Subject: automatic edge sewing for embroidered patches

We supply sewing equipment to embroidery workshops. Our customers finish patch edges by hand, one at a time. We want an automatic patch edge locking machine: it takes cut patches from a stack, sews a locked overedge round them, and stacks and counts the result. We expect to sell 40 a year.

Patches are 30 to 120 mm across, about 1.5 mm thick, under 30 g and of any outline; the handling should allow for 0.1 kg. Changing tools between sizes is acceptable, but a fixture for every outline is not. The seam is stitch type 504 to ISO 4915, 4 to 6 mm wide, with ten stitches per centimetre, and it should follow the edge within 1 mm. The polyester thread's loose end must be sealed down. We need a round 100 mm patch every 25 seconds, and 150 patches between refills.

The machine must stand within 1,500 mm wide, 1,600 mm deep and 1,900 mm high, and weigh under 250 kg. Workshops rearrange their floors, so it should roll. Each stack's support must take 100 N, and the table 175 N where a patch is sewn. The air is full of lint, and a shift lasts eight hours.

Supply is single-phase 220 V, 2 kW at most, and air at 6 bar through a G1/4 connection. Electrical equipment follows EN 60204-1. If power or air fails, nothing may drop.

Our own machine-building shop will make it in small batches. Two fitters do all the assembly, and there is no budget for press tools or moulds. Build cost should stay near 16,000 euros.

The designer's answer:

**What has to move**

The handled patch is allowed 0.1 kg; the sewing head weighs about 12 kg. So the patch moves and the head stands still. A nest for each outline would hold the patch well, but the brief rules that out. Instead a camera finds the outline, and a pad presses the patch on the table, moves it in X and Y and turns it under the needle.

The pad presses with about 175 N: 158 N from its air slide, plus the tool's weight. The presser foot adds 40 N: 47 N from its air cylinder, less 7 N from the spring that lifts it. At a friction of 0.3, dragging the patch takes 0.3 × (175 + 2 × 40) = 77 N.

**One arm over the table**

A gantry on two sides would be stiffer, but its right-hand rail would need a second wing in front of the cabinet, with another set of guides and covers. One Y axis in a 250 mm wing on the left carries a cantilevered X beam instead. This serves the cost aim and leaves the right side open.

The price is deflection. With the smallest patch the pad pushes up 440 mm beyond the riser. The 60 × 50 mm beam has a second moment of area of about 566,000 mm⁴, so it bends 175 × 440³ / (3 × 69,000 × 566,000) = 0.13 mm, and its twist and the guides add to that. The air slide takes it up.

Travel is 512 mm in X and 748 mm in Y, which reaches both stacks, camera, needle and thread-end station.

**Driving the two axes**

Y moves about 19 kg. A 200 W servo on a ball screw of 10 mm lead gives 2π × 0.64 × 0.9 / 0.010 = 360 N. At 5 m/s² the axis needs 95 N, plus 77 N of drag. At 300 mm/s the screw turns at 1,800 rpm; a 5 mm lead would need 3,600, above the servo's 3,000. Bellows keep lint off screw and rails.

X uses a belt, with its 400 W servo and 5:1 gearhead at the beam's left end, where their weight partly balances the tools. The drive gives 1.27 × 5 × 0.93 / 0.0191 = 310 N. It stands upright and passes 11 mm under the top rail.

**Three tools on the carriage**

Loader, press and unloader each need only two heights, so three identical 80 mm air slides do the work of three more servo axes. The loader stands 195 mm forward: its foot and the pad would overlap at their 54 mm spacing.

Turning is hardest on a 120 mm patch. The pad drags at a mean radius of 26 mm and the foot, on both faces, at 55 mm: 0.3 × (175 × 0.026 + 2 × 40 × 0.055) = 2.7 N m. A 100 W servo with a 10:1 gearhead gives 0.32 × 10 × 0.94 = 3.0 N m. The pad must grip at a friction of about 0.6, and the 11 mm small pad at about 0.7, so both are faced with silicone.

**A head without knives or feed dogs**

A standard overedge head trims and feeds the cloth. Here the patch is already cut and the pad feeds it, so the head is built without either. Three eccentrics on one shaft drive a curved needle and two loopers. The needle arm and the upper looper's lever are clamped on their shafts, and a set screw holds the lower looper's holder, so each can be set. The needle slot is open to the rear, and the seam slides off its tongue.

The upper looper's lever carries an estimated 7 N m each way. In its solid 7.94 mm shaft that is 16 × 7,000 / (π × 7.94³) = 71 MPa. A 3 mm pin hole would raise this sharply, so that lever is slit and clamped.

The housing is cast iron, sand cast round one core, with 0.7 mm of draft on the side walls. It is milled on six faces, and each small shaft's bores are honed in line. An oil bath lubricates the drive through a shift.

**Stacks and the loose thread end**

Six rods stand in radial slots and close to a circle of 30 mm or open to 121 mm. At 30 mm the gap between rods is 9.4 mm, which lets the 7.94 mm lifting arm through.

A stepper and a Tr12 × 3 screw lift each stack with about 2π × 0.6 × 0.33 / 0.003 = 415 N. At 33 % efficiency the screw cannot run back, so no brake is needed.

After sewing, a suction cutter takes off the chain. At the table's front edge a nozzle draws the remaining end down, and a shoe at 180 °C irons it, which melts the lower looper's fusible thread.

**Made with saws, lasers and jigs**

A welded frame would need a large fixture and machining afterwards. The frame is 45 lengths of 40 × 40 mm aluminium profile in 13 kinds, sawn, drilled and screwed. Panels and sheet covers are laser-cut steel, bent where needed. Most plates are laser cut, with fine and threaded holes made in jigs. Bearing blocks are milled from 6061, and spindle, pads and eccentrics are turned. The loopers are laser-cut 420 stainless, hardened, ground and polished.

Motors, gearheads, guides, screws, air slides, valves, drives, computer and camera are bought. The small I/O board is made for the machine.

**Cables, assembly and service**

The carriage's cables rise through the deck and follow a 64 mm chain along Y and a 40 mm chain along X to the valve cover. From there the air tubes and the turning servo's cables arch to the tools.

The lower frame comes first, then floor, casters and electrics, deck and upper frame. The sewing head is built and timed on the bench, then set on four pads faced to bring its needle plate flush. The Y axis, beam and carriage follow, and the last panels close the cabinet. Spindle and pulley bearings are pressed before their gearheads go on, so no pressing force passes through a gearhead. The waste bin lifts off two thumb screws.

**Check against the brief**

- Size: met without guards; 1,334 wide, 1,389 deep over the Y motor, 1,702 high. That leaves the guards 166 mm in width and 211 in depth.
- Mass: estimated at 205 kg; a sum over the pieces gives about 224. Both are under 250 before the guards are added; to be weighed with them on.
- Rolling: it has five casters and four levelling feet; the casters' load rating is to be confirmed.
- Patch range: missed below 94 mm. As equipped, the pad needs patches of at least 94 mm, measured at their narrowest; hollow outlines are to be tested. The small pad suits 30 mm, but would slip on much larger patches; pads for the sizes between, smaller grippers and smaller stack platforms must still be provided. Their steps have to be worked out, since a pad must be 19 mm smaller than its patch and still turn it.
- Payload of 0.1 kg: to be tested with the grippers named below, since embroidery leaks air under the cups.
- Refill: met at the feed stack, which has (820 − 484) / 1.5 = 224 patches of room. The finished stack has 812 − 541 = 271 mm, so it takes 150 only if their sewn edges stay within 1.8 mm; to be tested, and thicker edges need a longer lift.
- Counting: not shown; the controller must be programmed to count each patch that the unloader lays down.
- Rate: to be tested. Y moves take 1,788 / 300 = 6.0 s, ten tool strokes 4.0 s and 332 stitches at 4,400 rpm 4.5 s. With station and side moves that is about 16 s, before ramps, camera and ironing time.
- Stitch 504: to be tested; the seam is set at 4.8 mm, and ten stitches per centimetre ask for 73 mm/s of feed at 4,400 rpm. Following the edge within 1 mm: to be tested.
- Sealing the thread end: to be tested. Polyester melts only at about 255 °C, 75 above the shoe's 180. So the lower looper runs a fusible copolyamide thread that melts at about 140 °C, 40 below it; its hold and its life in the wash have to be tested.
- 100 N on a stack: the longer arm sees 100 × (176 + 45 − 25) / 207 = 95 MPa at its upper screw hole, against about 240 for the aluminium. The guide block's moment rating is to be confirmed.
- 175 N on the table: two posts 100 mm apart flank the load. A 50 mm strip of the 3.04 mm plate sees about 57 MPa and sags 0.16 mm; to be tested.
- Supply: the servos' 1,250 W and 260 W for the rest, at 80 % efficiency, make 1.9 kW; to be measured. The 6 bar G1/4 air inlet: met.
- EN 60204-1: each bonding wire has its own earth terminal; to be tested.
- Nothing drops: missed. Check valves hold the tools and the screws hold the stacks, and a spring lifts the presser foot, which would come down by up to 6 mm if a spring pressed it. But a patch on the vacuum cups falls when air or power fails. Before release, needle grippers that a spring keeps closed must replace the cups, and may mark the embroidery; how deep their needles may go into a 1.5 mm patch, and how they fit the tools' feet, has to be worked out.
- Lint and eight-hour shifts: to be tested. The X rails are not covered; bellows or a cover strip for them must be added before release.
- Tooling: to be confirmed; no press tools or moulds, only a foundry pattern and core box. This holds if the beam's hollow 60 × 50 mm section can be bought from stock; otherwise it needs an extrusion die, and the beam must change to a stock profile. Forty a year with two fitters: to be tested on the first batch.
- Cost: not costed, so the 16,000 euros stay open until bought parts, material and shop hours are priced and added up. The single Y axis, air slides and sawn frame serve it.

Other weak spots remain. The finished stack's platform stops about 38 mm below the release height, so the first patches fall between the rods. A 38 mm spacer under the platform would close that gap, but leaves 233 mm, or 1.55 mm for each of 150 patches; the lift therefore needs more stroke as well, which has to be designed before release. The Y rails' screw holes have only 0.5 mm of clearance, so the hole tolerance goes on the order. Nothing fences the operator from the moving gantry; that needs a risk assessment before sale. Guards must close it off before release, with doors that stay locked until all motion has stopped; 250 − 224 = 26 kg is left for them, and their frame, doors and lock circuit have to be worked out. The model still has the vacuum cups, and doesn't yet include the needle grippers, the guards and their locking doors, the X rails' cover, the finished stack's spacer and longer lift, or the pads, smaller grippers and smaller stack platforms for the other patch sizes.

design.py (build123d, millimetres) builds the pieces and their assembly, and ends with product, the parts list, where each made piece names the folder of its shop programs. Its other words: bodies: what moves as one, the first standing still; joins: how the copies of a body hold; joints: a tree, each at 0 in the pose drawn; stops: copies that meet at the end of a range; loops: pins that close a linkage; couples: gears, screws, belts and cables; cables: drawn only; order: each copy with the way it comes from, and how far; show: about six seconds of the product at work; slings: cloth or cord fast to two bodies; yearly: how many are made in a year; spec: the ratings, loads, sizes and flows of such a product; turn: leaves its place by turning; drives: what moves each axis; tools: tool points with their payload. Part 1 of 8:

FILE: design.py
"""Automatic patch edge locking machine: a gantry takes patches from a magazine, turns them under an overedge needle and stacks them."""

import functools
import math
from collections import defaultdict
from contextlib import contextmanager

from build123d import *


def about(size, middle=0):
    return middle - size / 2, middle + size / 2


def rectangle(width, height, middle=(0, 0)):
    return [(middle[0] + u * width / 2, middle[1] + v * height / 2) for u, v in ((-1, -1), (1, -1), (1, 1), (-1, 1))]


def bolt_circle(d, count, first=45):
    return [(d / 2 * math.cos(a := math.radians(first + 360 * k / count)), d / 2 * math.sin(a)) for k in range(count)]


def grid(us, vs):
    return [(u, v) for u in us for v in vs]


UP, DOWN = Vector(0, 0, 1), Vector(0, 0, -1)
LEFT, RIGHT = Vector(-1, 0, 0), Vector(1, 0, 0)
FRONT, BACK = Vector(0, -1, 0), Vector(0, 1, 0)
CUT = Mode.SUBTRACT

# Stock thicknesses of sheet and plate
T1, T2, T3, T4, T5, T6, T8, T10, T13 = 1.21, 1.52, 3.04, 3.42, 4.76, 6.35, 7.94, 9.53, 12.7

# Metric screws (ISO 261, ISO 273); those on the gantry, the lifts and the sewing head are set with a thread-locking sealant
PITCH = {3: 0.5, 4: 0.7, 5: 0.8, 6: 1, 8: 1.25, 10: 1.5, 12: 1.75}
TAP_DRILL = {3: 2.5, 4: 3.3, 5: 4.2, 6: 5, 8: 6.8, 10: 8.5, 12: 10.2}
CLEARANCE = {3: 3.4, 4: 4.5, 5: 5.5, 6: 6.6, 8: 9, 10: 11, 12: 13.5}
CAP_HEAD = {3: 5.5, 4: 7, 5: 8.5, 6: 10, 8: 13}
BUTTON_HEAD = {3: 5.7, 4: 7.6, 5: 9.5, 6: 10.5, 8: 14}
COUNTERBORE = {3: 6.5, 4: 7.5, 5: 9.5, 6: 11, 8: 14}
SUNK_HEAD = 2.24  # ISO 10642: head diameter over thread diameter
NUT = {4: (7, 3.2), 5: (8, 4.7), 6: (10, 5.2), 8: (13, 6.8), 12: (18, 10.8)}  # across flats, height
BEARINGS = {"608": (8, 22, 7, 12.5), "6001": (12, 28, 8, 17.1), "6002": (15, 32, 9, 20.4)}  # bore, outside, width, inner ring
LEAD_IN, N7, K6 = 0.5, 0.02, 12.01  # N7: what a seat lies under the bearing that is pressed into it; K6: the journal in a 6001

# Materials and finishes
ALUMINIUM, SHEET_ALUMINIUM, EXTRUSION = "aluminium 6061-T6", "aluminium 5052-H32", "aluminium 6063-T6"
SHEET_STEEL, STAINLESS, SHAFT_STEEL = "steel DC01", "stainless steel 304", "steel C45"
SILVER, BLUE, DARK = "anodised aluminium", "#2f6be0 paint", "#23253a paint"
HEAD_BLUE, BLACK, WHITE, STEEL = "#2a4fa8 paint", "#1d1e30 plastic", "#eeeef2 plastic", "steel"

# Frame of 40 x 40 profiles, slot 8
P, SLOT, LIP, CORE = 40, 8.2, 4.3, 6.8
HALF_WIDTH, DEPTH, TOP = 660, 700, 1240
FLOOR_RAIL, CABINET_TOP, WING_TOP = 90, 710, 820  # underside of the frame; upper faces
WING_X, WING_WIDTH, WING_FRONT = -275, 250, -600
WING_LEFT, WING_RIGHT = about(WING_WIDTH, WING_X)
WING_POSTS_X = (WING_LEFT + P / 2, WING_RIGHT - P / 2)
FRONT_Y, REAR_Y, NOSE_Y = P / 2, DEPTH - P / 2, WING_FRONT + P / 2  # middle lines of the cross frames
MID_POST_X, RIGHT_POST_X, DUCT_POST_X = 320, HALF_WIDTH - P / 2, 120
LOW_Z, CABINET_Z, WING_Z, TOP_Z = FLOOR_RAIL + P / 2, CABINET_TOP - P / 2, WING_TOP - P / 2, TOP - P / 2  # middle lines of the rails
BIN_RAIL_Z = 265
POST_FOOT = FLOOR_RAIL + P
WING_TIES_Z = (POST_FOOT + P / 2, WING_Z - P)
DECK_TOP = CABINET_TOP + T10
DECK_BOLTS_Y = (150, 550)
WING_RAIL, WING_POST, CROSS_RAIL = DEPTH - WING_FRONT, WING_TOP - P - POST_FOOT, WING_WIDTH - 2 * P
CABINET_RAIL, CABINET_POST, SIDE_RAIL = HALF_WIDTH - WING_RIGHT, CABINET_TOP - P - POST_FOOT, DEPTH - 2 * P
BIN_RAIL, OUTRIGGER, TOP_RAIL = MID_POST_X - P / 2 - WING_RIGHT, HALF_WIDTH + WING_LEFT, 2 * (HALF_WIDTH - P)
LEFT_POST, RIGHT_POST = TOP - P - WING_TOP, TOP - P - DECK_TOP
GUSSET, GUSSET_HOLE, GUSSET_WALL = 38, 22, 5
LIFT_POST_Y = (WING_FRONT + P) / 2

# Panels: flush with the frame, on blocks in the slots
PANEL_GAP, PANEL_SCREW = 0.5, 15
WING_PANEL_FOOT = 282
SWITCH_X, SWITCH_Z, PULL_Z = 574, 368, 178
LIFT_SLOT_Z, LIFT_SLOT_WIDTH = (515, 790), 11.5
EARTH_STUD_Z = 45  # above the lower edge of each of the cabinet's panels
Y_CABLE_Z, SENSOR_CABLE_Z, BULKHEAD_CABLE_Z, CABLE_HOLE = 695, 735, 450, 16
WALL_SCREWS, WALL_STUD_Z = grid((-60, 60), WING_TIES_Z), 230  # of the two walls that shut the wing's part of the cabinet
FILLER_SCREWS_Y, FILLER_STUD = (120, 350, 520), (440, 760)
FLOOR_STUD, FRAME_EARTH_Y = (380, 520), 480
RAIL_BRACKET, RAIL_BRACKET_SCREWS = (46, 36, 4), (-12, 12)
FLOOR_SCREWS, FLOOR_END_SCREWS = grid((-100, 160, 420), (FRONT_Y, REAR_Y)), grid((WING_POSTS_X[0], RIGHT_POST_X), [DEPTH / 2])

# Casters and levelling feet
FOOT_PLATE_Z = FLOOR_RAIL - T13
CASTER_AT, FOOT_AT = (45, 62), (158, 80)  # from the cabinet's corner
CORNER_BOLTS = [(70, P / 2), (165, P / 2), (P / 2, 100)]
WING_CASTER_X, WING_FOOT_X = -75, 45
WING_PLATES_Y = (-520, 80, 655)
WING_PLATE_BOLTS = grid(about(WING_WIDTH - P), (-25, 25))

# Y axis, about the middle line of the wing's top
Y_TRAVEL = (-600, 148)  # from buffer to buffer; at the rear, far enough to feed a straight edge of 120 past the needle
BED_ENDS = (WING_FRONT + 2, DEPTH)
BED_BOLTS = grid(about(WING_WIDTH - P), (-500, -120, 260, 630))
Y_RAIL_X, Y_RAIL_START, Y_RAIL_LENGTH, Y_RAIL_PITCH = 70, -370, 1000, 60
Y_RAIL_HOLES = range(20, Y_RAIL_LENGTH, Y_RAIL_PITCH)  # every other one takes a screw
Y_BLOCK_HIGH, Y_BLOCK_HOLES = 28, rectangle(26, 26)  # HGH15CA
SCREW_Z, SCREW_LEAD = 38, 10
END_BLOCK, END_BLOCK_TOP = 15.88, 78
BELLOWS_TOP, BELLOWS_HALF, BELLOWS_FRAME = 80, 128, 6
BELLOWS_SCREWS = grid((-110, 110), (17, 64))
FIXED_BLOCK_Y, FIXED_BLOCK = 612, 28
SADDLE_Y, SADDLE_LENGTH, SADDLE_WIDTH = 393, 150, 250
PACKER = 25.4
SADDLE_Z = T10 + Y_BLOCK_HIGH + PACKER
SADDLE_TOP = SADDLE_Z + T13
SADDLE_BLOCKS = grid((-Y_RAIL_X, Y_RAIL_X), (-44, 44))
NUT_BRACKET, NUT_CIRCLE, NUT_BOLTS_X = 25.4, 47, (-32, 32)
BUFFER_X, BUFFER_Z, BUFFER_D, BUFFER_LENGTH = 40, 31, 20, 25
Y_STOP, Y_STOP_WIDE, Y_STOP_SCREWS = 31.75, 22.225, (8, 24)
Y_SENSORS_Y = (-277, 612)  # the limit switches act 4 before the buffers; the rear one is also the home switch
SENSOR_HOLES, BARREL = (-5.25, 5.25), 50
SADDLE_SUNK = 7.4
SERVO_CIRCLE = bolt_circle(70, 4)  # 60 mm servo flange: pilot 50, shaft 14

# X axis; the beam's origin lies in the middle of its front face, under x = 0
X_TRAVEL = (-300, 212)  # from bumper to bumper; the limit switches act 10 sooner, and the loader is over the magazine at 199
RISER_X, RISER_LENGTH, RISER_HIGH = -250, 180, 47.625
BEAM_HIGH, BEAM_DEEP, BEAM_ENDS = 60, 50, (-528, 190)
BEAM_Y, BEAM_Z = 330, WING_TOP + SADDLE_TOP + RISER_HIGH + BEAM_HIGH / 2
RISER_BOLTS_X, RISER_SCREWS_X = (-45, 0, 45), (-72, -24, 24, 72)
X_RAIL_Z, X_RAIL_START, X_RAIL_LENGTH = 23, -512, 700
X_RAIL_HOLES = range(10, X_RAIL_LENGTH, 20)  # every third one takes a screw
X_BLOCK_HIGH, X_BLOCK_LENGTH, X_BLOCK_HOLES = 10, 40, rectangle(16, 15)  # MGN9H
X_BLOCKS_X = (-180, -57)  # on the bumpers, each is still 12 from its rail's end
X_BLOCKS = grid(X_BLOCKS_X, (-X_RAIL_Z, X_RAIL_Z))
X_STOP, X_STOP_SCREWS, X_STOP_FOOT, BUMPER, BUMPER_AT = 15.88, (5, 45), -50, 10, (-3.5, -41)
PULLEY_TEETH, BELT_PITCH, BELT_WIDTH = 24, 5, 25  # HTD 5M
PULLEY_R, BELT_BACK = 18.53, 20
PULLEY_X, IDLER_X, PULLEY_Y = -564, 216, BELT_BACK + T4 - X_BLOCK_HIGH
PULLEY_BOX, PULLEY_BOX_Z = 72, (-35, 49)
GEARHEAD_LENGTH = 81
BACK_PLATE_BOLTS = grid((*about(24, PULLEY_X), -500, -320, -250, -180), (-21, 21))
SPLICE_BOLTS, BEAM_EARTH = grid((170, 216), (-21, 21)), (-150, -21)

# Carriage and its tools; the carriage's origin lies on the back of its plate, at the beam's height
TABLE_TOP = 820  # the work plate
CARRIAGE_Y, CARRIAGE_ENDS, CARRIAGE_HIGH = BEAM_Y - X_BLOCK_HIGH, (-210, 186), 70
UNLOADER_X, SPINDLE_X, LOADER_X, LOADER_REACH = -95, 105, 159, 195
SLIDE_Z, SLIDE_STROKE, SLIDE_WIDTH, SLIDE_BODY, SLIDE_DEEP = 903, 80, 50, 95, 38
SLIDE_PORT_Y, SLIDE_PORTS_Z = -8, (17, 77)  # in either side: the lower one lifts
SLIDE_BOLTS, TOOL_BOLTS = grid((-17, 17), (51, 89)), grid((-19, 19), (-30, -10))
RAISED = {"press": SLIDE_STROKE, "loader": SLIDE_STROKE, "unloader": SLIDE_STROKE}
CLAMP_X, CLAMP_TEETH, CLAMP_HIGH = -117.5, 16, 35  # eight teeth hold each end of the belt
CLAMP_SCREWS, PAD_SCREWS = grid((-32.5, -7.5), (-14.5, 14.5)), grid((7.5, 32.5), (-14.5, 14.5))  # through carriage and pad; through the pad alone
X_FLAG_X, X_FLAG_Z, X_FLAG_LENGTH = -143, -31.7, 30
CARRIAGE_SLOT, SPARE_HOLES = (-191, 22, 12), grid((-32, 6), (-20, 0, 20))
MAST, MAST_TOP, VALVE_COVER_Z = (45, 149), 132, (79, 138)
MAST_SCREWS, VALVE_SCREWS = [(55, 90), (139, 90)], [(64.5, 106), (129.5, 106)]
CARRIAGE_HOLE_AT, CARRIAGE_HOLE, COVER_HOLE_X, COVER_HOLE = (66, 56), 24, 85, 30
HOUSING_Z, HOUSING_HIGH, HOUSING_LEFT = 866, 48, 49
TURN_SENSOR = (-15.2, 0, 37.5)  # its face, 1.2 from the long set screw that is the home flag
NOSE, NOSE_FLAT_Z, NOSE_SCREW_Z = -28, -14, -22  # the spindle takes a pad on its nose, or a small one in it
SMALL_GEARHEAD, SMALL_CIRCLE = 50, bolt_circle(46, 4)  # 40 mm servo flange: pilot 30, shaft 8
PATCH_D, PATCH, BORDER = 100, 1.5, 4.8  # the patch that the machine is set for; pad, foot, cups and platforms are changed with it
SHORT = 0.5  # pad, cups and foot end their strokes so far above the plate, so that the patch takes their force
PAD_D, SMALL_PAD_D, PAD_FACING, PAD_DISC = 75, 11, 2, 5  # a pad is at least 19 smaller than its patch, and so clears the presser foot
CUPS_X, CUP_Y, FOOT_Z = (-28, 28), -27, -53
TABLE_FOOT = HOUSING_Z - SLIDE_Z  # the slide's table and the spindle's housing pass over the needle arm

# Cable chains
CHAIN_WIDE, CHAIN_HIGH, CHAIN_LINK, CHAIN_TAB = 40, 18, 25, 20
X_CHAIN_LOOP, X_CHAIN_END = 276, 125
Y_CHAIN_X, Y_CHAIN_WIDE, Y_CHAIN_START, Y_CHAIN_LOOP, CHAIN_ARM = -95, 64, 318, 630, 25.4

# Sewing head, about the point where the needle meets the work plate
NEEDLE = (290, 330, TABLE_TOP)
CASE_X, CASE_Y, CASE_Z = (16, 176), (-106, -14.3), (-74, 62)
ROOM_X, ROOM_Y, ROOM_R, ROOM_DRAFT, CASE_R = (26, 166), (-99, -22), 4, 0.7, 8
GASKET, GASKET_GAP = 1, 0.8  # free, and as squeezed
CASE_SCREWS, SUMP_SCREWS, DRAIN = grid((21.5, 170.5), (-93, -28)), grid((72, 130), (-102.5, -18.1)), (150, -68)
MAIN = (-78, -8)  # (y, z) of the main shaft
ROCK = (-45, 18)  # (y, z) of the needle's rock shaft
MAIN_D, SHAFT, THROW, ECCENTRIC_D, STRAP_D, WEIGHT_R = 11.97, 7.938, 4, 24, 32, 19.5
SHAFT_BORE, BOSS_D, BOSS, FRONT_BOSS = 7.97, 20, 10, 5  # the small shafts run in the walls and in bosses inside them
SEAL_D, SEAL_WIDTH, SEAL_SEAT, CROSS_PIN, SLIT = 12, 3, 3.2, 14, 1
MAIN_SEAL_D, MAIN_SEAL_WIDTH, COVER_D, COVER_SCREWS = 22, 5, 44, bolt_circle(36, 3, 90)
OIL_Z, FILLER_AT = -22, (125, -32)  # 480 ml of ISO VG 22: the straps dip into it, and throw it over all the rest
NEEDLE_ROD, NEEDLE_ROCKER, NEEDLE_ROD_X = 39, 16, 150
NEEDLE_R, NEEDLE_UP, NEEDLE_SWEEP = math.hypot(*ROCK), -7.7, 28  # degrees: the point at its highest, the free length
# Stitch 504, in degrees after the needle's top: at 216 the lower looper's point takes the needle's loop; at 280 the upper one's rises
# 2 behind the lower one's eye and takes its thread; from 25 to 90 the upper one's eye stands past the needle, which comes down behind it
LOOPER_ROD, BALL_LEVER, LOOPER_Z = 50, 16, -58
LOWER_X, UPPER_X, LOWER_PHASE, UPPER_PHASE = 37, 107, 30, -58  # shafts; degrees by which each leads the needle
LOOPER, BLADE, EYE_BACK, POINT_TIP, POINT_BEVEL = 1.9, 2, 2.5, 0.2, 22  # of both loopers: thickness; width; eye to point; the point's thickness, and its bevel in degrees
LOWER_R, LOWER_SHANK, LOWER_BLADE = 64.2, 149, 30  # radius of its point; degrees: the shank at mid swing, the blade's length
LOWER_Y, LOOPER_GAP = -2.03, 0.15  # its face passes 0.05 behind the needle; the upper looper passes behind it, and 0.3 in front of the needle
UPPER_LEVER, UPPER_MID, SWIVEL, BAR_D, BAR_LENGTH, BAR_FLAT = 55, 177, (38, -16), 6.35, 76, 1
UPPER_POINT, UPPER_AIM, UPPER_R, UPPER_BLADE = (74.8, 22), 52, 28, 42  # along and across the bar; degrees off it; radius; the blade's degrees
TAKE_UPS, THREAD_EYES, NEEDLE_EYE = (28, 40), [(58, -26), (22, -27), (62, 12)], (-45, 48)  # along the lever; on the rear face; on the left face
FOOT_X, FOOT_LIFT = 36, 6
CUTTER_AT, CUTTER_SWING = (14, 18), 20
NEEDLE_PLATE, PLATE_POSTS = 1.9, [(-18, -40), (-10, 10), (-18, 52)]  # the middle post takes the small pad's force, just behind the loopers
SEW_PULLEY_X, SEW_MOTOR_Y, MOTOR_PLATE_X, WHEEL_X = 194, 122, 219, 226
BASE_Z = CASE_Z[0] - GASKET_GAP
HEAD_BARS_Y, HEAD_PADS_X, BAR_SCREWS_X, HEAD_DOWEL_X = (-116, 170), (60, 240), (10, 280), 150
NOZZLE_AT = (6, -118)

# Deck and work plate
DECK_SCREWS = grid((-110, 200, 560), (FRONT_Y, REAR_Y))
DECK_GROMMETS = DUCT_WAY, HEAD_WAY, STATION_WAY = [(160, 620), (590, 330), (100, 70)]
GANTRY_WAY, OVAL = (Y_CHAIN_X, Y_CHAIN_START - 36), (64, 20)  # the Y chain's cables rise through deck and work plate
DECK_EARTH, TABLE_STUD = (420, 520), (-40, 330)
TABLE_X, TABLE_Y = (-142, 294), (-40, 650)
TABLE_POSTS = grid((-30, 235), (60, 200, 590)) + grid([105], (200, 330)) + grid([238], (280, 380))  # close together where the pad presses
TABLE_PROP = (136, 10)  # on the station's plate, under the pad where the thread's end is ironed
CONE_PINS = [(x, 590) for x in (340, 420, 500)]

# Lifts, about the screw's axis at the motor's flange, with the cage toward -y
LIFT_OFFSET, LIFT_STAND = 38, 118  # from the post's slot, and from its face
FEED_CAGE, STACK_CAGE = (MID_POST_X + LIFT_OFFSET, -220), (-66, LIFT_POST_Y - LIFT_OFFSET)
FEED_LIFT = (FEED_CAGE[0], -LIFT_STAND, 308)
STACK_LIFT = (WING_LEFT + P + LIFT_STAND, STACK_CAGE[1], 377)
FEED_REACH, STACK_REACH = FEED_LIFT[1] - FEED_CAGE[1], STACK_CAGE[0] - STACK_LIFT[0]
FEED_STROKE, STACK_STROKE, FEED_LOWERED, STACK_LOWERED = 340, 240, 12, 95
UPRIGHT_WIDTH, UPRIGHT_FACE = 44.45, 26
UPRIGHT_BACK = UPRIGHT_FACE + T13
LIFT_BLOCK_Z, LIFT_BLOCK_SCREWS, LIFT_LEAD = 44, (-11, 11), 3
NUT_BOTTOM, NUT_LENGTH, NUT_FRONT, NUT_SUNK = LIFT_BLOCK_Z + T13, 46, -15.5, 6.5
FEED_ARM_TOP, STACK_ARM_TOP = 93, 81  # above the nut's middle: the feed lifts its last patch 3 past the cups
ARM_LEG, ARM_DEEP, ARM_SCREWS = 19, 13, (-14, 14)
MINI_BLOCK_HIGH, MINI_BLOCK_HOLES = 13, rectangle(20, 20)  # MGN12H
STEPPER_HOLES = rectangle(47.14, 47.14)  # NEMA 23: pilot 38.1, shaft 6.35
UPRIGHT_SCREW_X, STAY_SCREWS, LIFT_SENSOR = 15, (-8, 8), (11.5, UPRIGHT_FACE - 1.5, 75)  # the sensor's face, 1.5 behind the block

# Cages
DISC_D, DISC, ROD_D, ROD_CIRCLE, ROD_SLOT = 160, T6, 11.112, 112, (20.5, 66)  # the slots take patches of 30 to 120
FEED_DISC_Z, STACK_DISC_Z, FEED_ROD, STACK_ROD = 403.5, 516, 420, 305  # undersides; lengths
DISC_SCREWS, ARM_NOTCH = [(-17, 68), (17, 68)], 11
PLATFORM_D, PLATFORM_SCREWS = 90, [(0, -7), (0, 7)]
PHOTOCELL_SCREWS, PHOTOCELL_ROOT, LENS_Z = [(-10, 6), (10, 6)], 17, 12

# Thread-end station in front of the work plate
STATION_X, STATION_TOP, STATION_NOSE = 126, 799, -400
STATION_POSTS = grid((40, 165), (10, 90))
TWIN_LENGTH, TWIN_HIGH, TWIN_STROKE, TIE_PLATE = 130, 24, 50, 12
TWIN_Y, TWIN_HOLES, TIE_SCREWS = STATION_NOSE + TWIN_LENGTH, ((-20, -100), (-35, -115)), (-22, 22)
SHUTTLE_X, SHUTTLE_Y, SHUTTLE_PACKER = (20, 218), (-260, -135), 28.575
SHUTTLE_Z = STATION_TOP + MINI_BLOCK_HIGH + SHUTTLE_PACKER
SHUTTLE_TOP = SHUTTLE_Z + T4
SHUTTLE_RAILS_X, SHUTTLE_RAIL_START, SHUTTLE_RAIL, SHUTTLE_BLOCK_Y = (34, 204), -310, 185, -225
SHUTTLE_RAIL_HOLES = range(17, SHUTTLE_RAIL, 25)  # every third one takes a screw
CROSS_AT, CROSS_LENGTH, CROSS_END, CROSS_STROKE, CROSS_HIGH = (128, -190), 112, 12, 30, 43
SHOE_SCREWS, SHOE_Y, SHOE_Z = (-28, -8), 97, 5  # about the cross slide
HOSE_AT, HOSE_SCREWS, MOUTH_REACH = (TABLE_PROP[0], -130), (-30, 30), 27
EJECTOR_SCREWS, REGULATOR_SCREWS = [(56, -300), (56, -270)], [(222, -240), (222, -215)]
CELL_POST_X, CELL_POST_Y, CELL_POST_Z, CELL_POST_SCREWS = 250, -298, 808, (-6.5, 6.5)
STACK_PHOTOCELL_Y, STACK_CELL_LEAN, SENSOR_BOX_Y = -366, 30, -150

# Waste bin and the tray in the wing
BIN_X, BIN_WIDTH, BIN_DEEP, BIN_Z, BIN_LEDGE = 176, 206, 200, (142, 372), 42
BIN_EAR, HOPPER_WIDTH, HOPPER_FRONT, HOPPER_Z, HOPPER_SCREWS = 40, 196, -160, (465, 600), grid((-80, 0, 80), [-172])
TRAY_Y, TRAY_HIGH, TRAY_SCREWS = (-535, -255), 60, grid((-45, 45), (NOSE_Y, LIFT_POST_Y))

# Button box
BOX_X, BOX_Z, BOX_SIZE, BOX_DEEP, BOX_LID = 608, 644, (126, 110), 70, 16
BUTTONS = {"Start button": [(-25, 16)], "Stop button": [(31, 16)], "Jog button": [(-25, -26), (31, -26)]}
BOX_LID_SCREWS, BOX_SCREWS, BOX_CABLE = rectangle(108, 92), [(RIGHT_POST_X - BOX_X, z) for z in (-30, 10)], (570, 630)
FEED_CABLE = (362, 285)

# Shelf and what stands on it
SHELF_X, SHELF_SCREWS = (30, HALF_WIDTH + 2), grid((60, 330, 590), (FRONT_Y, REAR_Y))
SHELF_TOP = TOP + T3
MONITOR_AT, KEYBOARD_AT, MOUSE_AT, LAMP_AT, SHELF_HOLE = (284, 400), (243, 110), (535, 100), (276, 630), DUCT_WAY
LAMP_SCREWS, SMALL_PAD_AT = bolt_circle(46, 3, 90), (420, 520)  # the small pad is kept in a hole behind the monitor
CAMERA_X, CAMERA_Y, CAMERA_Z = 137, -T6 - 19, 1235
CAMERA_SCREWS, CAMERA_BOLTS = grid((-10, 10), (20, 44)), (-14, 14)
DUCT_Z, DUCT_SCREWS = (DECK_TOP + 10, TOP - P - GUSSET - 2), (800, 1100)
THREAD_BAR_Z, THREAD_TENSION_X = 1003, 560

# Backplate and controls, as (x, z) on its front face
BACKPLATE_X, BACKPLATE_Z, BACKPLATE = (-185, 652), (170, 630), T5
BACKPLATE_BOLTS = grid((WING_POSTS_X[1], MID_POST_X, RIGHT_POST_X), (190, 610))
BACKPLATE_Y = DEPTH - P - BACKPLATE
CONTROLS = {  # piece: width, height, depth, and where its copies stand
    "Servo drive": (48, 160, 135, [(x, 520) for x in (-110, -45, 20, 85)]),
    "Stepper driver": (34, 118, 75, [(x, 520) for x in (150, 200)]),
    "Power supply": (50, 170, 110, [(268, 510)]),
    "Computer": (190, 150, 55, [(480, 520)]),
    "Motion controller": (200, 120, 35, [(150, 300)]),
    "Air unit": (60, 130, 55, [(300, 290)]),
    "Mains filter": (50, 70, 35, [(590, 240)]),
}
DIN_RAIL_X, DIN_RAIL_Z, DIN_SCREWS = (350, 620), 350, (358, 612)
DIN_UNITS = {"Breaker": (36, 82, 75, 586), "Contactor": (45, 78, 90, 540), "Safety relay": (23, 98, 112, 500),
             "Heater relay": (6.2, 80, 75, 484), "Terminals": (110, 52, 46, 425)}  # width, height, depth, x
BOARD_AT, BOARD_SIZE, BOARD_THICK, BOARD_POST = (-70, 300), (120, 80), 1.6, 10
BOARD_HOLES = rectangle(BOARD_SIZE[0] - 9, BOARD_SIZE[1] - 9)
VALVES_AT, VALVE_COUNT, EARTH_AT = (430, 230), 7, (530, 200)
EARTH_BAR_AT, EARTH_BAR_SCREWS, EARTH_TERMINALS = (440, 186), (-64, 64), range(-57, 58, 6)
MAINS_X, AIR_X, INLET_Z = 540, 430, 152


# ---------------------------------------------------------------- Piece list and features

PIECES = {}  # name: its entry in the product
FEATURES = defaultdict(list)  # name: its holes, seats and side pockets, which the programs also read
drawing = {"name": None, "drilled": True}


def piece(name, entry):
    """Lists a piece. make_x(drilled=False) gives its blank, before holes, seats and side pockets."""
    PIECES[name] = entry

    def listed(function):
        @functools.cache
        def make(drilled=True):
            drawing.update(name=name, drilled=drilled)
            FEATURES[name] = []
            shape = function()
            threads = [dict(male=f["kind"] == "stud", d=f["m"], pitch=f["pitch"], **{"from": list(f["at"]), "to": list(f["at"] + f["way"] * f["thread"])})
                       for f in FEATURES[name] if "pitch" in f]
            if threads:
                entry["threads"] = threads
            return shape

        make.piece = name
        return make

    return listed


def made(name, material, finish, **more):
    return piece(name, dict(folder=name.lower().replace(" ", "_"), material=material, finish=finish, **more))


def bought(name, sold_as, finish, grams, material="steel", **more):
    return piece(name, dict(bought=sold_as, finish=finish, material=material, grams=grams, **more))


def block(x, y, z, mode=Mode.ADD, r=0, along=Axis.Z):
    """A box between these limits; r rounds its edges along one axis."""
    solid = Solid.make_box(x[1] - x[0], y[1] - y[0], z[1] - z[0], Plane((x[0], y[0], z[0])))
    add(solid.fillet(r, solid.edges().filter_by(along)) if r else solid, mode=mode)


def rod(at, way, d, length, mode=Mode.ADD):
    add(Solid.make_cylinder(d / 2, length, Plane(at, z_dir=way)), mode=mode)


def hexagon(at, way, across, length, mode=Mode.ADD):
    corners = [(across / math.sqrt(3) * math.cos(k * math.pi / 3), across / math.sqrt(3) * math.sin(k * math.pi / 3)) for k in range(6)]
    extrude(Plane(at, z_dir=way) * outline(corners), length, dir=way, mode=mode)


def outline(corners):
    """A face through corners (u, v), or (u, v, radius) where one is rounded."""
    spots, edges, ends = [Vector(*c[:2]) for c in corners], [], []
    for k, (corner, spot) in enumerate(zip(corners, spots)):
        r = corner[2] if len(corner) > 2 else 0
        back, on = (spots[k - 1] - spot).normalized(), (spots[(k + 1) % len(spots)] - spot).normalized()
        half = math.radians(back.get_angle(on)) / 2
        ends.append((spot + back * r / math.tan(half), spot + on * r / math.tan(half)))
        if r:
            edges.append(Edge.make_three_point_arc(ends[-1][0], spot + (back + on).normalized() * (r / math.sin(half) - r), ends[-1][1]))
    edges += [Edge.make_line(a[1], b[0]) for a, b in zip(ends, ends[1:] + ends[:1]) if (a[1] - b[0]).length > 1e-6]
    face = Face(Wire(edges))
    return face if face.normal_at().Z > 0 else -face


def prism(corners, axis, limits, mode=Mode.ADD):
    """An outline drawn in (y, z), (x, z) or (x, y), extruded along "x", "y" or "z" between the limits."""
    plane, way = {"x": (Plane.YZ, RIGHT), "y": (Plane.XZ, BACK), "z": (Plane.XY, UP)}[axis]
    extrude(Pos(way * limits[0]) * (plane * outline(corners)), limits[1] - limits[0], dir=way, mode=mode)


def strip(middle, t, r):
    """The section of bent sheet: thickness t about this middle line, inside radius r."""
    spots, sides = [Vector(*p) for p in middle], ([], [])
    ways = [(b - a).normalized() for a, b in zip(spots, spots[1:])]
    for k, spot in enumerate(spots):
        before, after = ways[max(k - 1, 0)], ways[min(k, len(ways) - 1)]
        turn = before.cross(after).Z
        shift = UP.cross(before + after) * (t / 2 / (1 + before.dot(after)))
        for side, sign in zip(sides, (1, -1)):
            side.append((*tuple(spot + shift * sign)[:2], 0 if abs(turn) < 1e-9 else r if turn * sign > 0 else r + t))
    return sides[0] + sides[1][::-1]


def flange(a, b, out, up, leg, t, r):
    """A square flange on the sheet's edge a to b (on its outer face): it bends from out toward up, to leg over all."""
    section = outline([(0, 0), (r + t, 0, r + t), (r + t, leg), (r, leg), (r, t, r), (0, t)])
    extrude(Plane(a, x_dir=out, z_dir=out.cross(up)) * section, (Vector(b) - Vector(a)).length, dir=Vector(b) - Vector(a))


def spun(section, at=(0, 0, 0), way=UP):
    return Plane(at, z_dir=way).location * Solid.revolve(Plane.XZ * outline(section), 360, Axis.Z)


def turned(section, at=(0, 0, 0), way=UP, mode=Mode.ADD):
    """A half section (r, z), revolved about the axis through at."""
    add(spun(section, at, way), mode=mode)


def feature(kind, spots, way, section, **sizes):
    """Round features that enter at the spots and run along way; section: (r, depth) down their wall."""
    FEATURES[drawing["name"]] += [dict(kind=kind, at=Vector(s), way=Vector(way), **sizes) for s in spots]
    if drawing["drilled"]:
        add([spun([(0, 0), *section, (0, section[-1][1])], s, way) for s in spots], mode=CUT)


def drill(spots, way, d, depth, blind=False):
    feature("drill", spots, way, [(d / 2, 0), (d / 2, depth)], d=d, depth=depth, blind=blind)


def ream(spots, way, d, depth):
    feature("ream", spots, way, [(d / 2, 0), (d / 2, depth)], d=d, depth=depth, blind=False)


def clear(spots, way, m, depth):
    drill(spots, way, CLEARANCE[m], depth)


def tap(spots, way, m, depth, blind=False, fine=None):
    """Tapped holes, of coarse or of that fine pitch; a blind one is drilled three pitches past its thread."""
    pitch, core = (fine, m - fine) if fine else (PITCH[m], TAP_DRILL[m])
    pilot = 3 * pitch * blind
    wall = [(m / 2, 0), (m / 2, depth)] + [(core / 2, depth), (core / 2, depth + pilot)] * blind
    feature("tap", spots, way, wall, d=core, depth=depth + pilot, blind=blind, m=m, pitch=pitch, thread=depth)


def countersink(spots, way, m, depth):
    d, head = CLEARANCE[m], SUNK_HEAD * m
    feature("countersink", spots, way, [(head / 2, 0), (d / 2, (head - d) / 2), (d / 2, depth)], d=d, depth=depth, blind=False, head=head)


def counterbore(spots, way, m, depth, sunk):
    d, head = CLEARANCE[m], COUNTERBORE[m]
    feature("counterbore", spots, way, [(head / 2, 0), (head / 2, sunk), (d / 2, sunk), (d / 2, depth)], d=d, depth=depth, blind=False, head=head, sunk=sunk)


def seat(at, way, d, depth, start=0):
    """A bored seat with its lead-in, from start below the face at: H7, or N7 where a bearing is pressed in."""
    wall = [(d / 2 + LEAD_IN, 0), (d / 2 + LEAD_IN, start)][not start:] + [(d / 2, start + LEAD_IN), (d / 2, depth)]
    feature("seat", [at], way, wall, d=d, depth=depth, start=start)


def recess(at, way, d, depth, start=0):
    """A milled round clearance, from start below the face at."""
    feature("recess", [at], way, [(d / 2, 0), (d / 2, depth)], d=d, depth=depth, start=start)


def window(at, way, across, width, height, r, depth):
    """A rounded pocket milled into a side face; width lies along across."""
    FEATURES[drawing["name"]].append(dict(kind="window", at=Vector(at), way=way, across=across, width=width, height=height, r=r, depth=depth))
    if drawing["drilled"]:
        corners = [(u, v, r) for u, v in rectangle(width, height)]
        extrude(Plane(at, x_dir=across, z_dir=way) * outline(corners), depth, dir=way, mode=CUT)


def grooves(spots, way, along, d, depth, length):
    """Round-bottomed grooves right across a face, with their middles at the spots."""
    FEATURES[drawing["name"]] += [dict(kind="groove", at=Vector(s), way=way, across=along, d=d, depth=depth, length=length) for s in spots]
    section = outline([(-1, -d / 2), (depth, -d / 2, d / 2), (depth, d / 2, d / 2), (-1, d / 2)])
    for at in spots * drawing["drilled"]:
        extrude(Plane(Vector(at) - along * length / 2, x_dir=way, z_dir=along) * section, length, dir=along, mode=CUT)


def slit(at, way, across, depth):
    """A saw cut square to way, from the end face at along across into a bore."""
    FEATURES[drawing["name"]].append(dict(kind="slit", at=Vector(at), way=way, across=across, depth=depth))
    if drawing["drilled"]:
        extrude(Plane(at, x_dir=way, z_dir=across) * outline(rectangle(SLIT, 40)), depth, dir=across, mode=CUT)


def slots(spots, way, along, m, travel, depth):
    """Slots in sheet, for screws that are set along them."""
    d = CLEARANCE[m]
    for at in spots:
        extrude(Plane(at, x_dir=along, z_dir=way) * outline([(u, v, d / 2) for u, v in rectangle(travel + d, d)]), depth, dir=way, mode=CUT)


def stud(at, way, m, length, pitch=None):
    """A male thread on a bought part."""
    FEATURES[drawing["name"]].append(dict(kind="stud", at=Vector(at), way=way, m=m, pitch=pitch or PITCH[m], thread=length))
    rod(at, way, m, length)


def on_x(x, spots):
    return [(x, y, z) for y, z in spots]


def on_y(y, spots):
    return [(x, y, z) for x, z in spots]


def on_z(z, spots):
    return [(x, y, z) for x, y in spots]


# ---------------------------------------------------------------- Standard parts

SCREW_STANDARDS = {"Cap": "ISO4762", "Button": "ISO7380", "Sunk": "ISO10642", "Set": "ISO4026"}


@functools.cache
def make_screw(kind, m, length):
    r, tip = m / 2, min(0.12 * m, 0.6)
    shank = [(0, -length), (r - tip, -length), (r, tip - length)]
    key = {3: 2.5, 4: 3, 5: 4, 6: 5, 8: 6}[m] * {"Cap": 1, "Button": 0.8, "Sunk": 0.8, "Set": 0.6}[kind]
    with BuildPart() as screw:
        if kind == "Cap":
            head, top = CAP_HEAD[m] / 2, m
            turned(shank + [(r, 0), (head, 0), (head, 0.9 * m), (0.9 * head, m), (0, m)])
        elif kind == "Button":
            head, top = BUTTON_HEAD[m] / 2, 0.55 * m
            turned(shank + [(r, 0), (head, 0), (head, 0.15 * top), (0.85 * head, 0.5 * top), (0.5 * head, top), (0, top)])
        elif kind == "Sunk":
            head, top = SUNK_HEAD * m / 2, 0
            turned(shank + [(r, r - head), (head, 0), (0, 0)])
        else:
            top = 0
            turned(shank + [(r, 0), (0, 0)])
        hexagon((0, 0, top), DOWN, key, 0.4 * m, CUT)
    return screw.part


@functools.cache
def make_nut(m):
    with BuildPart() as nut:
        hexagon((0, 0, 0), UP, *NUT[m])
        Hole(m / 2)
    return nut.part


def dowel(d, length):
    with BuildPart() as pin:
        turned([(0, 0), (0.4 * d, 0), (d / 2, 0.1 * d), (d / 2, length - 0.1 * d), (0.4 * d, length), (0, length)])
    return pin.part


@functools.cache
def make_bearing(size, ring):
    bore, outside, width, shoulder = BEARINGS[size]
    inner, outer = (bore, shoulder) if ring == "inner" else (shoulder + 0.2, outside)
    with BuildPart() as bearing:
        turned([(inner / 2, 0), (outer / 2, 0), (outer / 2, width), (inner / 2, width)])
    return bearing.part


# ---------------------------------------------------------------- Placing: each call is a step of the assembly

PLACES = defaultdict(list)  # piece: where its copies lie
BODIES = defaultdict(list, frame=[])
ORDER, JOINS = [], []
bench = [dict(origin=Location(), body="frame", steps=ORDER)]


def facing(at, way, across=None):
    """The place of a piece whose own z points along way, and its own x along across."""
    return Plane(at, x_dir=across, z_dir=way).location


def world(at):
    return list((bench[-1]["origin"] * Pos(at)).position)


def heading(way):
    return [round(v, 6) for v in (bench[-1]["origin"] * Pos(way)).position - bench[-1]["origin"].position]


def way_in(way, travel, path):
    return {"path": [heading(move) for move in path]} if path else {"from": heading(way), "travel": travel}


@contextmanager
def working(origin=Location(), body=None, group=None, way=UP, travel=150, path=None):
    """Steps about a new origin or on another body; a group is built aside and then comes in from way, or along a path."""
    outer, steps = bench[-1], []
    bench.append(dict(origin=outer["origin"] * origin, body=body or outer["body"], steps=steps if group else outer["steps"]))
    yield
    bench.pop()
    if group:
        outer["steps"] += [dict(group=group, steps=steps), {"put": ["@" + group], **way_in(way, travel, path)}]


@contextmanager
def one_step():
    """What is put here comes in together, as the parts of one unit do."""
    steps, start = bench[-1]["steps"], len(bench[-1]["steps"])
    yield
    steps[start:] = [{**steps[start], "put": [name for step in steps[start:] for name in step["put"]]}]


def put(pieces, *places, way=UP, travel=100, path=None, body=None, **how):
    """Copies of a piece, or the parts of one unit as {piece: body}, come in from way. Gives the copies' names."""
    names = []
    for place in places or [(0, 0, 0)]:
        for name, carrier in (pieces if isinstance(pieces, dict) else {pieces: body}).items():
            PLACES[name].append(bench[-1]["origin"] * (place if isinstance(place, Location) else Pos(place)))
            names.append(f"{name}-{len(PLACES[name])}")
            BODIES[carrier or bench[-1]["body"]].append(names[-1])
    bench[-1]["steps"].append({"put": names, **({} if "in_place" in how else way_in(way, travel, path)), **how})
    return names[0] if len(names) == 1 else names


def screws(kind, m, length, spots, way, body=None, travel=0, path=None):
    """Screws whose heads bear at the spots and point along way."""
    name = f"{kind} screw M{m}x{length}"
    PIECES[name] = dict(bought=f"{SCREW_STANDARDS[kind]} M{m}x{length}", finish="zinc steel" if kind == "Button" else "blackened steel")
    return put(name, *[facing(s, way) for s in spots], way=way, travel=travel or length + 4, path=path, body=body)


def nuts(m, spots, way, travel=25, path=None):
    PIECES[f"Nut M{m}"] = dict(bought=f"ISO4032 M{m}")
    return put(f"Nut M{m}", *[facing(s, way) for s in spots], way=way, travel=travel, path=path)


def bearing(size, at, way, inner, outer=None, travel=40):
    """A sealed ball bearing that stands on at and comes in from way. Gives its inner and its outer ring."""
    rings = {f"Bearing {size} inner": inner, f"Bearing {size} outer": outer}
    PIECES.update({ring: dict(bought=f"BEARING {size}") for ring in rings})
    return put(rings, facing(at, way), way=way, travel=travel)


def join(a, b, how):
    JOINS.append([a, b, how])


JOINTS, COUPLES, LOOPS, STOPS, DRIVES, SLINGS = [], [], [], [], [], []


def joint(name, kind, on, moves, at, axis, **more):
    JOINTS.append(dict(name=name, type=kind, on=on, moves=moves, at=world(at), axis=heading(axis), **more))


def stop(name, value, a, b):
    STOPS.append(dict(joint=name, at=value, between=[a, b]))


def drive(name, by, rated, peak, speed, **more):
    DRIVES.append(dict(joint=name, by=list(by), rated=rated, peak=peak, speed=speed, **more))


# ---------------------------------------------------------------- Frame

def profile_section():
    """Outline and corner voids of the 40 x 40 profile."""
    h, mouth, cavity = P / 2, SLOT / 2, 10.25
    side = [(-h, -h, 2.5), (-mouth, -h), (-mouth, LIP - h), (-cavity, LIP - h), (-cavity, -12.3), (-5.7, -7.75),
            (5.7, -7.75), (cavity, -12.3), (cavity, LIP - h), (mouth, LIP - h), (mouth, -h)]
    quarter_turns = ((1, 0), (0, 1), (-1, 0), (0, -1))
    rim = [(u * c - v * s, u * s + v * c, *r) for c, s in quarter_turns for u, v, *r in side]
    return rim, [rectangle(5.6, 5.6, corner) for corner in rectangle(30.4, 30.4)]


def profile(length, tapped=(), across=(), upright=(), bolts=()):
    """A length of profile along z, with its core tapped M8 at the ends named and key holes for the screws in its slots."""
    rim, voids = profile_section()
    with BuildPart() as member:
        with BuildSketch():
            add(outline(rim))
            add([outline(void) for void in voids], mode=CUT)
            Circle(CORE / 2, mode=CUT)
        extrude(amount=length)
        for end in tapped:
            tap([(0, 0, length * (end == "end"))], UP if end == "start" else DOWN, 8, 27, blind=True)
        if across:
            drill([(P / 2, 0, z) for z in across], LEFT, 7, P)
        if upright:
            drill([(0, P / 2, z) for z in upright], FRONT, 7, P)
        if bolts:
            drill([(0, P / 2, z) for z in bolts], FRONT, 7, P)
    return member.part


BOTH = ("start", "end")


@made("Wing rail", EXTRUSION, SILVER)
def make_wing_rail():
    frames = [y - WING_FRONT for y in (NOSE_Y, LIFT_POST_Y, FRONT_Y, REAR_Y)]
    return profile(WING_RAIL, across=frames, upright=frames)


@made("Wing post", EXTRUSION, SILVER)
def make_wing_post():
    return profile(WING_POST, BOTH)


@made("Junction post", EXTRUSION, SILVER)
def make_junction_post():
    return profile(WING_POST, BOTH, across=[z - POST_FOOT for z in (*WING_TIES_Z, BIN_RAIL_Z, CABINET_Z)])


@made("Cross rail", EXTRUSION, SILVER)
def make_cross_rail():
    return profile(CROSS_RAIL, BOTH)


@made("Cabinet rail", EXTRUSION, SILVER)
def make_cabinet_rail():
    posts = [x - WING_RIGHT for x in (MID_POST_X, RIGHT_POST_X)]
    return profile(CABINET_RAIL, ["start"], across=posts, upright=posts)


@made("Cabinet post", EXTRUSION, SILVER)
def make_cabinet_post():
    return profile(CABINET_POST, BOTH, across=[BIN_RAIL_Z - POST_FOOT])


@made("Bin rail", EXTRUSION, SILVER)
def make_bin_rail():
    return profile(BIN_RAIL, BOTH)


@made("Side rail", EXTRUSION, SILVER)
def make_side_rail():
    return profile(SIDE_RAIL, BOTH)


@made("Upper side rail", EXTRUSION, SILVER)
def make_upper_side_rail():
    return profile(DEPTH, across=(FRONT_Y, REAR_Y), upright=(FRONT_Y, REAR_Y), bolts=DECK_BOLTS_Y)


@made("Outrigger", EXTRUSION, SILVER)
def make_outrigger():
    return profile(OUTRIGGER, ["end"], across=[P / 2], upright=[P / 2])


@made("Left post", EXTRUSION, SILVER)
def make_left_post():
    return profile(LEFT_POST, BOTH)


@made("Right post", EXTRUSION, SILVER)
def make_right_post():
    return profile(RIGHT_POST, ["start"], across=[RIGHT_POST - P / 2], upright=[RIGHT_POST - P / 2])


@made("Top rail", EXTRUSION, SILVER)
def make_top_rail():
    return profile(TOP_RAIL, BOTH, across=[DUCT_POST_X + TOP_RAIL / 2])


@bought("End cap", "end cap for 40 x 40 profile, with a ribbed peg", BLACK, 6, "PA6")
def make_end_cap():  # the peg is drawn plain, as its ribs lie when crushed
    with BuildPart() as cap:
        block(about(P), about(P), (0, 3), r=2.5)
        rod((0, 0, 0), DOWN, CORE + 0.04, 8)
    return cap.part


def slot_strip(length):
    """A cover strip in a slot that runs along x; the profile's face is z = 0."""
    w = SLOT / 2
    half = [(w, 0), (w, -LIP), (w + 0.3, -LIP), (w - 0.4, -LIP - 1.2), (w - 0.8, -LIP - 1.2), (w - 0.8, -0.8)]
    with BuildPart() as cover:
        prism(half + [(-y, z) for y, z in half[::-1]], "x", (0, length))
    return cover.part


@functools.cache
def make_slot_strip(length):
    return slot_strip(length)


@bought("Hammer nut", "hammer nut M6 for slot 8", "zinc steel", 5)
def make_hammer_nut():
    with BuildPart() as nut:
        rod((0, 0, -LIP), DOWN, 16, 4.5)
        block(about(7.8), about(20), (-10, 0), Mode.INTERSECT)
        rod((0, 0, -LIP), UP, 7.8, 2)
        tap([(0, 0, 2 - LIP)], DOWN, 6, 6.5)
    return nut.part


@bought("Gusset", "die-cast corner bracket 40 x 40", "#5d5d78 paint", 38, "aluminium A380")
def make_gusset():
    with BuildPart() as gusset:
        prism([(0, 0), (GUSSET, 0), (GUSSET, GUSSET_WALL), (GUSSET_WALL, GUSSET), (0, GUSSET)], "y", about(34))
        block((GUSSET_WALL, GUSSET), about(27), (GUSSET_WALL, GUSSET), CUT)
        clear([(GUSSET_HOLE, 0, 0)], UP, 6, GUSSET_WALL)
        clear([(0, 0, GUSSET_HOLE)], RIGHT, 6, GUSSET_WALL)
    return gusset.part


@bought("Rail bracket", "joining plate 46 x 36 for slot 8", SILVER, 17, "aluminium 6061-T6")
def make_rail_bracket():
    width, height, t = RAIL_BRACKET
    with BuildPart() as plate:
        block(about(width), (-t, 0), about(height), r=2, along=Axis.Y)
        clear([(x, 0, 0) for x in RAIL_BRACKET_SCREWS], FRONT, 6, t)
    return plate.part


@bought("Panel block", "quarter-turn panel clamp block M5 for slot 8", BLACK, 12, "PA6-GF30")
def make_panel_block():
    face = P / 2 - T2
    with BuildPart() as holder:
        rod((0, 0, -LIP), DOWN, 16, 4.5)
        block(about(7.8), about(20), (-10, 0), Mode.INTERSECT)
        rod((0, 0, -LIP), UP, 7.8, LIP)
        block(about(14), (-7, face), (0, PANEL_SCREW + 7))
        tap([(0, face, PANEL_SCREW)], FRONT, 5, 12, blind=True)
    return holder.part


def panel_screws(width, height):
    return rectangle(width - 2 * PANEL_SCREW, height - 2 * PANEL_SCREW)

def panel(width, height, holes=(), windows=(), earthed=False):
    """A panel for an opening of that size, its outer face at z = T2. holes: (u, v, d); windows: (u, v, width, height, r)."""
    holes = [*holes, *[(0, EARTH_STUD_Z - height / 2, 4)] * earthed]
    with BuildPart() as sheet:
        with BuildSketch():
            RectangleRounded(width - 2 * PANEL_GAP, height - 2 * PANEL_GAP, 1)
            with Locations(*panel_screws(width, height)):
                Circle(CLEARANCE[5] / 2, mode=CUT)
            for u, v, d in holes:
                with Locations((u, v)):
                    Circle(d / 2, mode=CUT)
            for u, v, w, h, r in windows:
                with Locations((u, v)):
                    RectangleRounded(w, h, r, mode=CUT)
        extrude(amount=T2)
    return sheet.part


# Openings that the panels close: their limits across, and in height
WING_END = (about(CROSS_RAIL, WING_X), (WING_PANEL_FOOT, WING_TOP - P))
WING_SIDE = ((WING_FRONT + P, 0), (POST_FOOT, WING_TOP - P))
WING_OUTER = [((a, b), (POST_FOOT, WING_TOP - P)) for a, b in ((WING_FRONT + P, LIFT_POST_Y - P / 2), (LIFT_POST_Y + P / 2, 0))]
WING_FLANK = ((P, DEPTH - P), (POST_FOOT, WING_TOP - P))
CABINET_HEIGHT = (POST_FOOT, CABINET_TOP - P)
LEFT_BAY, RIGHT_BAY = (WING_RIGHT, MID_POST_X - P / 2), (MID_POST_X + P / 2, RIGHT_POST_X - P / 2)
UPPER_FRONT, LOWER_FRONT = (LEFT_BAY, (BIN_RAIL_Z + P / 2, CABINET_TOP - P)), (LEFT_BAY, (POST_FOOT, BIN_RAIL_Z - P / 2))
DOOR, CABINET_SIDE = (RIGHT_BAY, CABINET_HEIGHT), ((P, DEPTH - P), CABINET_HEIGHT)
REAR_LEFT, REAR_RIGHT = (LEFT_BAY, CABINET_HEIGHT), (RIGHT_BAY, CABINET_HEIGHT)


def size(opening):
    return [b - a for a, b in opening]


def middle(opening):
    return [(a + b) / 2 for a, b in opening]


@made("Wing front panel", SHEET_STEEL, BLUE)
def make_wing_front_panel():
    return panel(*size(WING_END))


@made("Wing inner panel", SHEET_STEEL, BLUE)
def make_wing_inner_panel():
    y, z = middle(WING_SIDE)
    arm_slot = (STACK_CAGE[1] - y, sum(LIFT_SLOT_Z) / 2 - z, LIFT_SLOT_WIDTH, LIFT_SLOT_Z[1] - LIFT_SLOT_Z[0], 1)
    bracket_slot = (STACK_CAGE[1] - y, STACK_DISC_Z - T6 / 2 - z, 72, LIFT_SLOT_WIDTH, 3)
    return panel(*size(WING_SIDE), holes=[(SENSOR_BOX_Y - y, SENSOR_CABLE_Z - z, CABLE_HOLE)], windows=[arm_slot, bracket_slot])


@made("Wing outer panel", SHEET_STEEL, BLUE)
def make_wing_outer_panel():
    return panel(*size(WING_OUTER[0]))


@made("Wing flank panel", SHEET_STEEL, BLUE)
def make_wing_flank_panel():
    return panel(*size(WING_FLANK), earthed=True)


def wing_wall(cable_z, hole):
    """It lies on both ties, and fills the wing between its rails from the floor to the bed."""
    with BuildPart() as wall:
        block(about(CROSS_RAIL - 2 * PANEL_GAP), (0, T2), (FLOOR_RAIL + PANEL_GAP, WING_TOP - PANEL_GAP), r=1, along=Axis.Y)
        clear(on_y(0, WALL_SCREWS), BACK, 6, T2)
        drill([(0, 0, WALL_STUD_Z)], BACK, 4, T2)
        drill([(0, 0, cable_z)], BACK, hole, T2)
    return wall.part


@made("Wing rear panel", SHEET_STEEL, BLUE)
def make_wing_rear_panel():
    return wing_wall(Y_CABLE_Z, CABLE_HOLE)


@made("Wing bulkhead", SHEET_STEEL, BLUE)
def make_wing_bulkhead():
    """In front of it there is nothing above 24 V."""
    return wing_wall(BULKHEAD_CABLE_Z, COVER_HOLE)


@made("Deck filler", SHEET_STEEL, DARK)
def make_deck_filler():
    """It shuts the cabinet between the deck and the wing's upper rail."""
    wall, foot = WING_RIGHT + T2 / 2, DECK_TOP + T2 / 2
    with BuildPart() as filler:
        prism(strip([(wall, WING_TOP - 5), (wall, foot), (WING_RIGHT + 18, foot)], T2, T2), "y", (FRONT_Y, REAR_Y))
        clear([(WING_RIGHT, y, WING_Z) for y in FILLER_SCREWS_Y], RIGHT, 6, T2)
        drill(on_x(WING_RIGHT, [FILLER_STUD]), RIGHT, 4, T2)
    return filler.part


@made("Upper front panel", SHEET_STEEL, BLUE)
def make_upper_front_panel():
    return panel(*size(UPPER_FRONT), earthed=True)


@made("Lower front panel", SHEET_STEEL, BLUE)
def make_lower_front_panel():
    return panel(*size(LOWER_FRONT), earthed=True)


@made("Door", SHEET_STEEL, BLUE)
def make_door():  # screwed on at its corners; the controls are reached through the side panel and the wing's flank
    x, z = middle(DOOR)
    return panel(*size(DOOR), holes=[(SWITCH_X - x, SWITCH_Z - z, 19.2), *[(u - x, v - z, CABLE_HOLE) for u, v in (BOX_CABLE, FEED_CABLE)]], windows=[(SWITCH_X - x, PULL_Z - z, 15, 54, 1)], earthed=True)


@made("Side panel", SHEET_STEEL, BLUE)
def make_side_panel():  # the air that comes in through the floor leaves by its slots
    return panel(*size(CABINET_SIDE), windows=[(0, v, 160, 5, 2) for v in range(100, 200, 14)], earthed=True)


@made("Rear left panel", SHEET_STEEL, BLUE)
def make_rear_left_panel():
    return panel(*size(REAR_LEFT), earthed=True)


@made("Rear right panel", SHEET_STEEL, BLUE)
def make_rear_right_panel():
    x, z = middle(REAR_RIGHT)
    return panel(*size(REAR_RIGHT), holes=[(x - u, INLET_Z - z, 19.2) for u in (MAINS_X, AIR_X)], earthed=True)


def grommet(hole, t, stretch=0):
    """Its flange lies on z = 0, and its tapered lip catches under a wall t thick; an oval one is stretched along x."""
    r = hole / 2
    section = [(r - 2, -t - 3), (r - 0.6, -t - 3), (r + 0.6, -t), (r, -t), (r, 0), (r + 3, 0), (r + 3, 1.5), (r - 2, 1.5, 1)]
    with BuildPart() as ring:
        turned(section, (stretch / 2, 0, 0))
        if stretch:
            turned(section, (-stretch / 2, 0, 0))
            block(about(stretch), about(2 * hole), (-t - 3, 1.5), CUT)
            for side in (-1, 1):
                prism([(side * u, *rest) for u, *rest in section], "x", about(stretch))
    return ring.part


@bought("Panel grommet", "rubber grommet for a 16 mm hole", "black rubber", 1, "rubber")
def make_panel_grommet():
    return grommet(CABLE_HOLE, T2)


@piece("Earth stud", dict(bought="STUD M4x8"))
def make_earth_stud():
    with BuildPart() as pin:
        turned([(0, 0), (2, 0), (2, 7.5), (1.55, 8), (0, 8)])
    return pin.part


@bought("Earth clamp", "earthing clamp for slot 8, with teeth that cut through the anodising", "zinc steel", 12)
def make_earth_clamp():
    with BuildPart() as clamp:
        rod((0, 0, -LIP), DOWN, 16, 4.5)
        block(about(7.8), about(20), (-10, 0), Mode.INTERSECT)
        rod((0, 0, -LIP), UP, 7.8, LIP)
        hexagon((0, 0, 0), UP, 13, 8)
    return clamp.part


@made("Floor", "galvanised steel DX51D", "zinc steel")
def make_floor():
    """Under the cabinet and the rear of the wing, between the foot plates."""
    front = [(WING_LEFT + 6, WING_PLATES_Y[1] + 40, 3), (WING_RIGHT, WING_PLATES_Y[1] + 40), (WING_RIGHT, 6, 3), (HALF_WIDTH - 192, 6, 3), (HALF_WIDTH - 192, 117), (HALF_WIDTH - 6, 117, 3)]
    rear = [(x, DEPTH - y, *r) for x, y, *r in front[:1:-1]] + [(x, WING_PLATES_Y[2] - 40, *r) for x, _, *r in front[1::-1]]
    with BuildPart() as floor:
        prism(front + rear, "z", (-T1, 0))
        for k in range(8):
            block(about(160), about(5, 480 + 14 * k), (-T1, 0), CUT, r=2)
        clear(on_z(0, FLOOR_SCREWS + FLOOR_END_SCREWS), DOWN, 6, T1)
        drill(on_z(0, [FLOOR_STUD]), DOWN, 4, T1)
    return floor.part


@made("Corner foot plate", "mild steel S235", DARK)
def make_corner_foot_plate():
    with BuildPart() as plate:
        prism([(0, 0, 3), (190, 0, 3), (190, 115, 10), (0, 115, 3)], "z", about(T13))
        tap(on_z(T13 / 2, [CASTER_AT, FOOT_AT]), DOWN, 12, T13)
        clear(on_z(T13 / 2, CORNER_BOLTS), DOWN, 6, T13)
    return plate.part


@made("Wing foot plate", "mild steel S235", DARK)
def make_wing_foot_plate():
    with BuildPart() as plate:
        block(about(WING_WIDTH - 4), about(76), (0, T13), r=3)
        tap(on_z(T13, [(WING_CASTER_X, 0), (WING_FOOT_X, 0)]), DOWN, 12, T13)
        clear(on_z(T13, WING_PLATE_BOLTS), DOWN, 6, T13)
    return plate.part


CASTER = "swivel caster 60 mm with brake, M12 stem"
WHEEL_D, WHEEL_TRAIL = 60, 20
WHEEL_Z = WHEEL_D / 2 - FOOT_PLATE_Z


@bought("Caster fork", CASTER, "zinc steel", 260)
def make_caster_fork():
    with BuildPart() as fork:
        stud((0, 0, 0), UP, 12, 12)
        hexagon((0, 0, 0), DOWN, 19, 7)
        rod((0, 0, -7), DOWN, 48, 8)
        prism([(-24, -15), (24, -15), (WHEEL_TRAIL + 10, WHEEL_Z - 9, 7), (WHEEL_TRAIL - 6, WHEEL_Z - 9, 7), (-24, -22)], "y", about(38))
        block((-30, 60), about(33), (-70, -16.5), CUT)
        prism([(-20, -15), (-46, -19), (-46, -21.5), (-20, -18)], "y", about(24))  # brake pedal
        rod((WHEEL_TRAIL, -22, WHEEL_Z), BACK, 8, 44)
    return fork.part


@bought("Caster wheel", CASTER, "#efe9d2 plastic", 70, "PA6")
def make_caster_wheel():
    r = WHEEL_D / 2
    with BuildPart() as wheel:
        turned([(4, -16.5), (9, -16.5), (9, -11), (r - 8, -11), (r - 8, -15), (r, -15, 4), (r, 15, 4), (r - 8, 15), (r - 8, 11), (9, 11), (9, 16.5), (4, 16.5)],
               (WHEEL_TRAIL, 0, WHEEL_Z), BACK)
    return wheel.part


@bought("Levelling foot", "levelling foot 95 mm, M12 x 80, rubber sole", "#2a2b44 paint", 420)
def make_levelling_foot():
    with BuildPart() as foot:
        turned([(0, 0), (45, 0), (45, 12), (47.5, 12), (47.5, 24, 4), (14, 34), (0, 34)])
        hexagon((0, 0, 34), UP, 19, 8)
        stud((0, 0, 42), UP, 12, 62)
    return foot.part
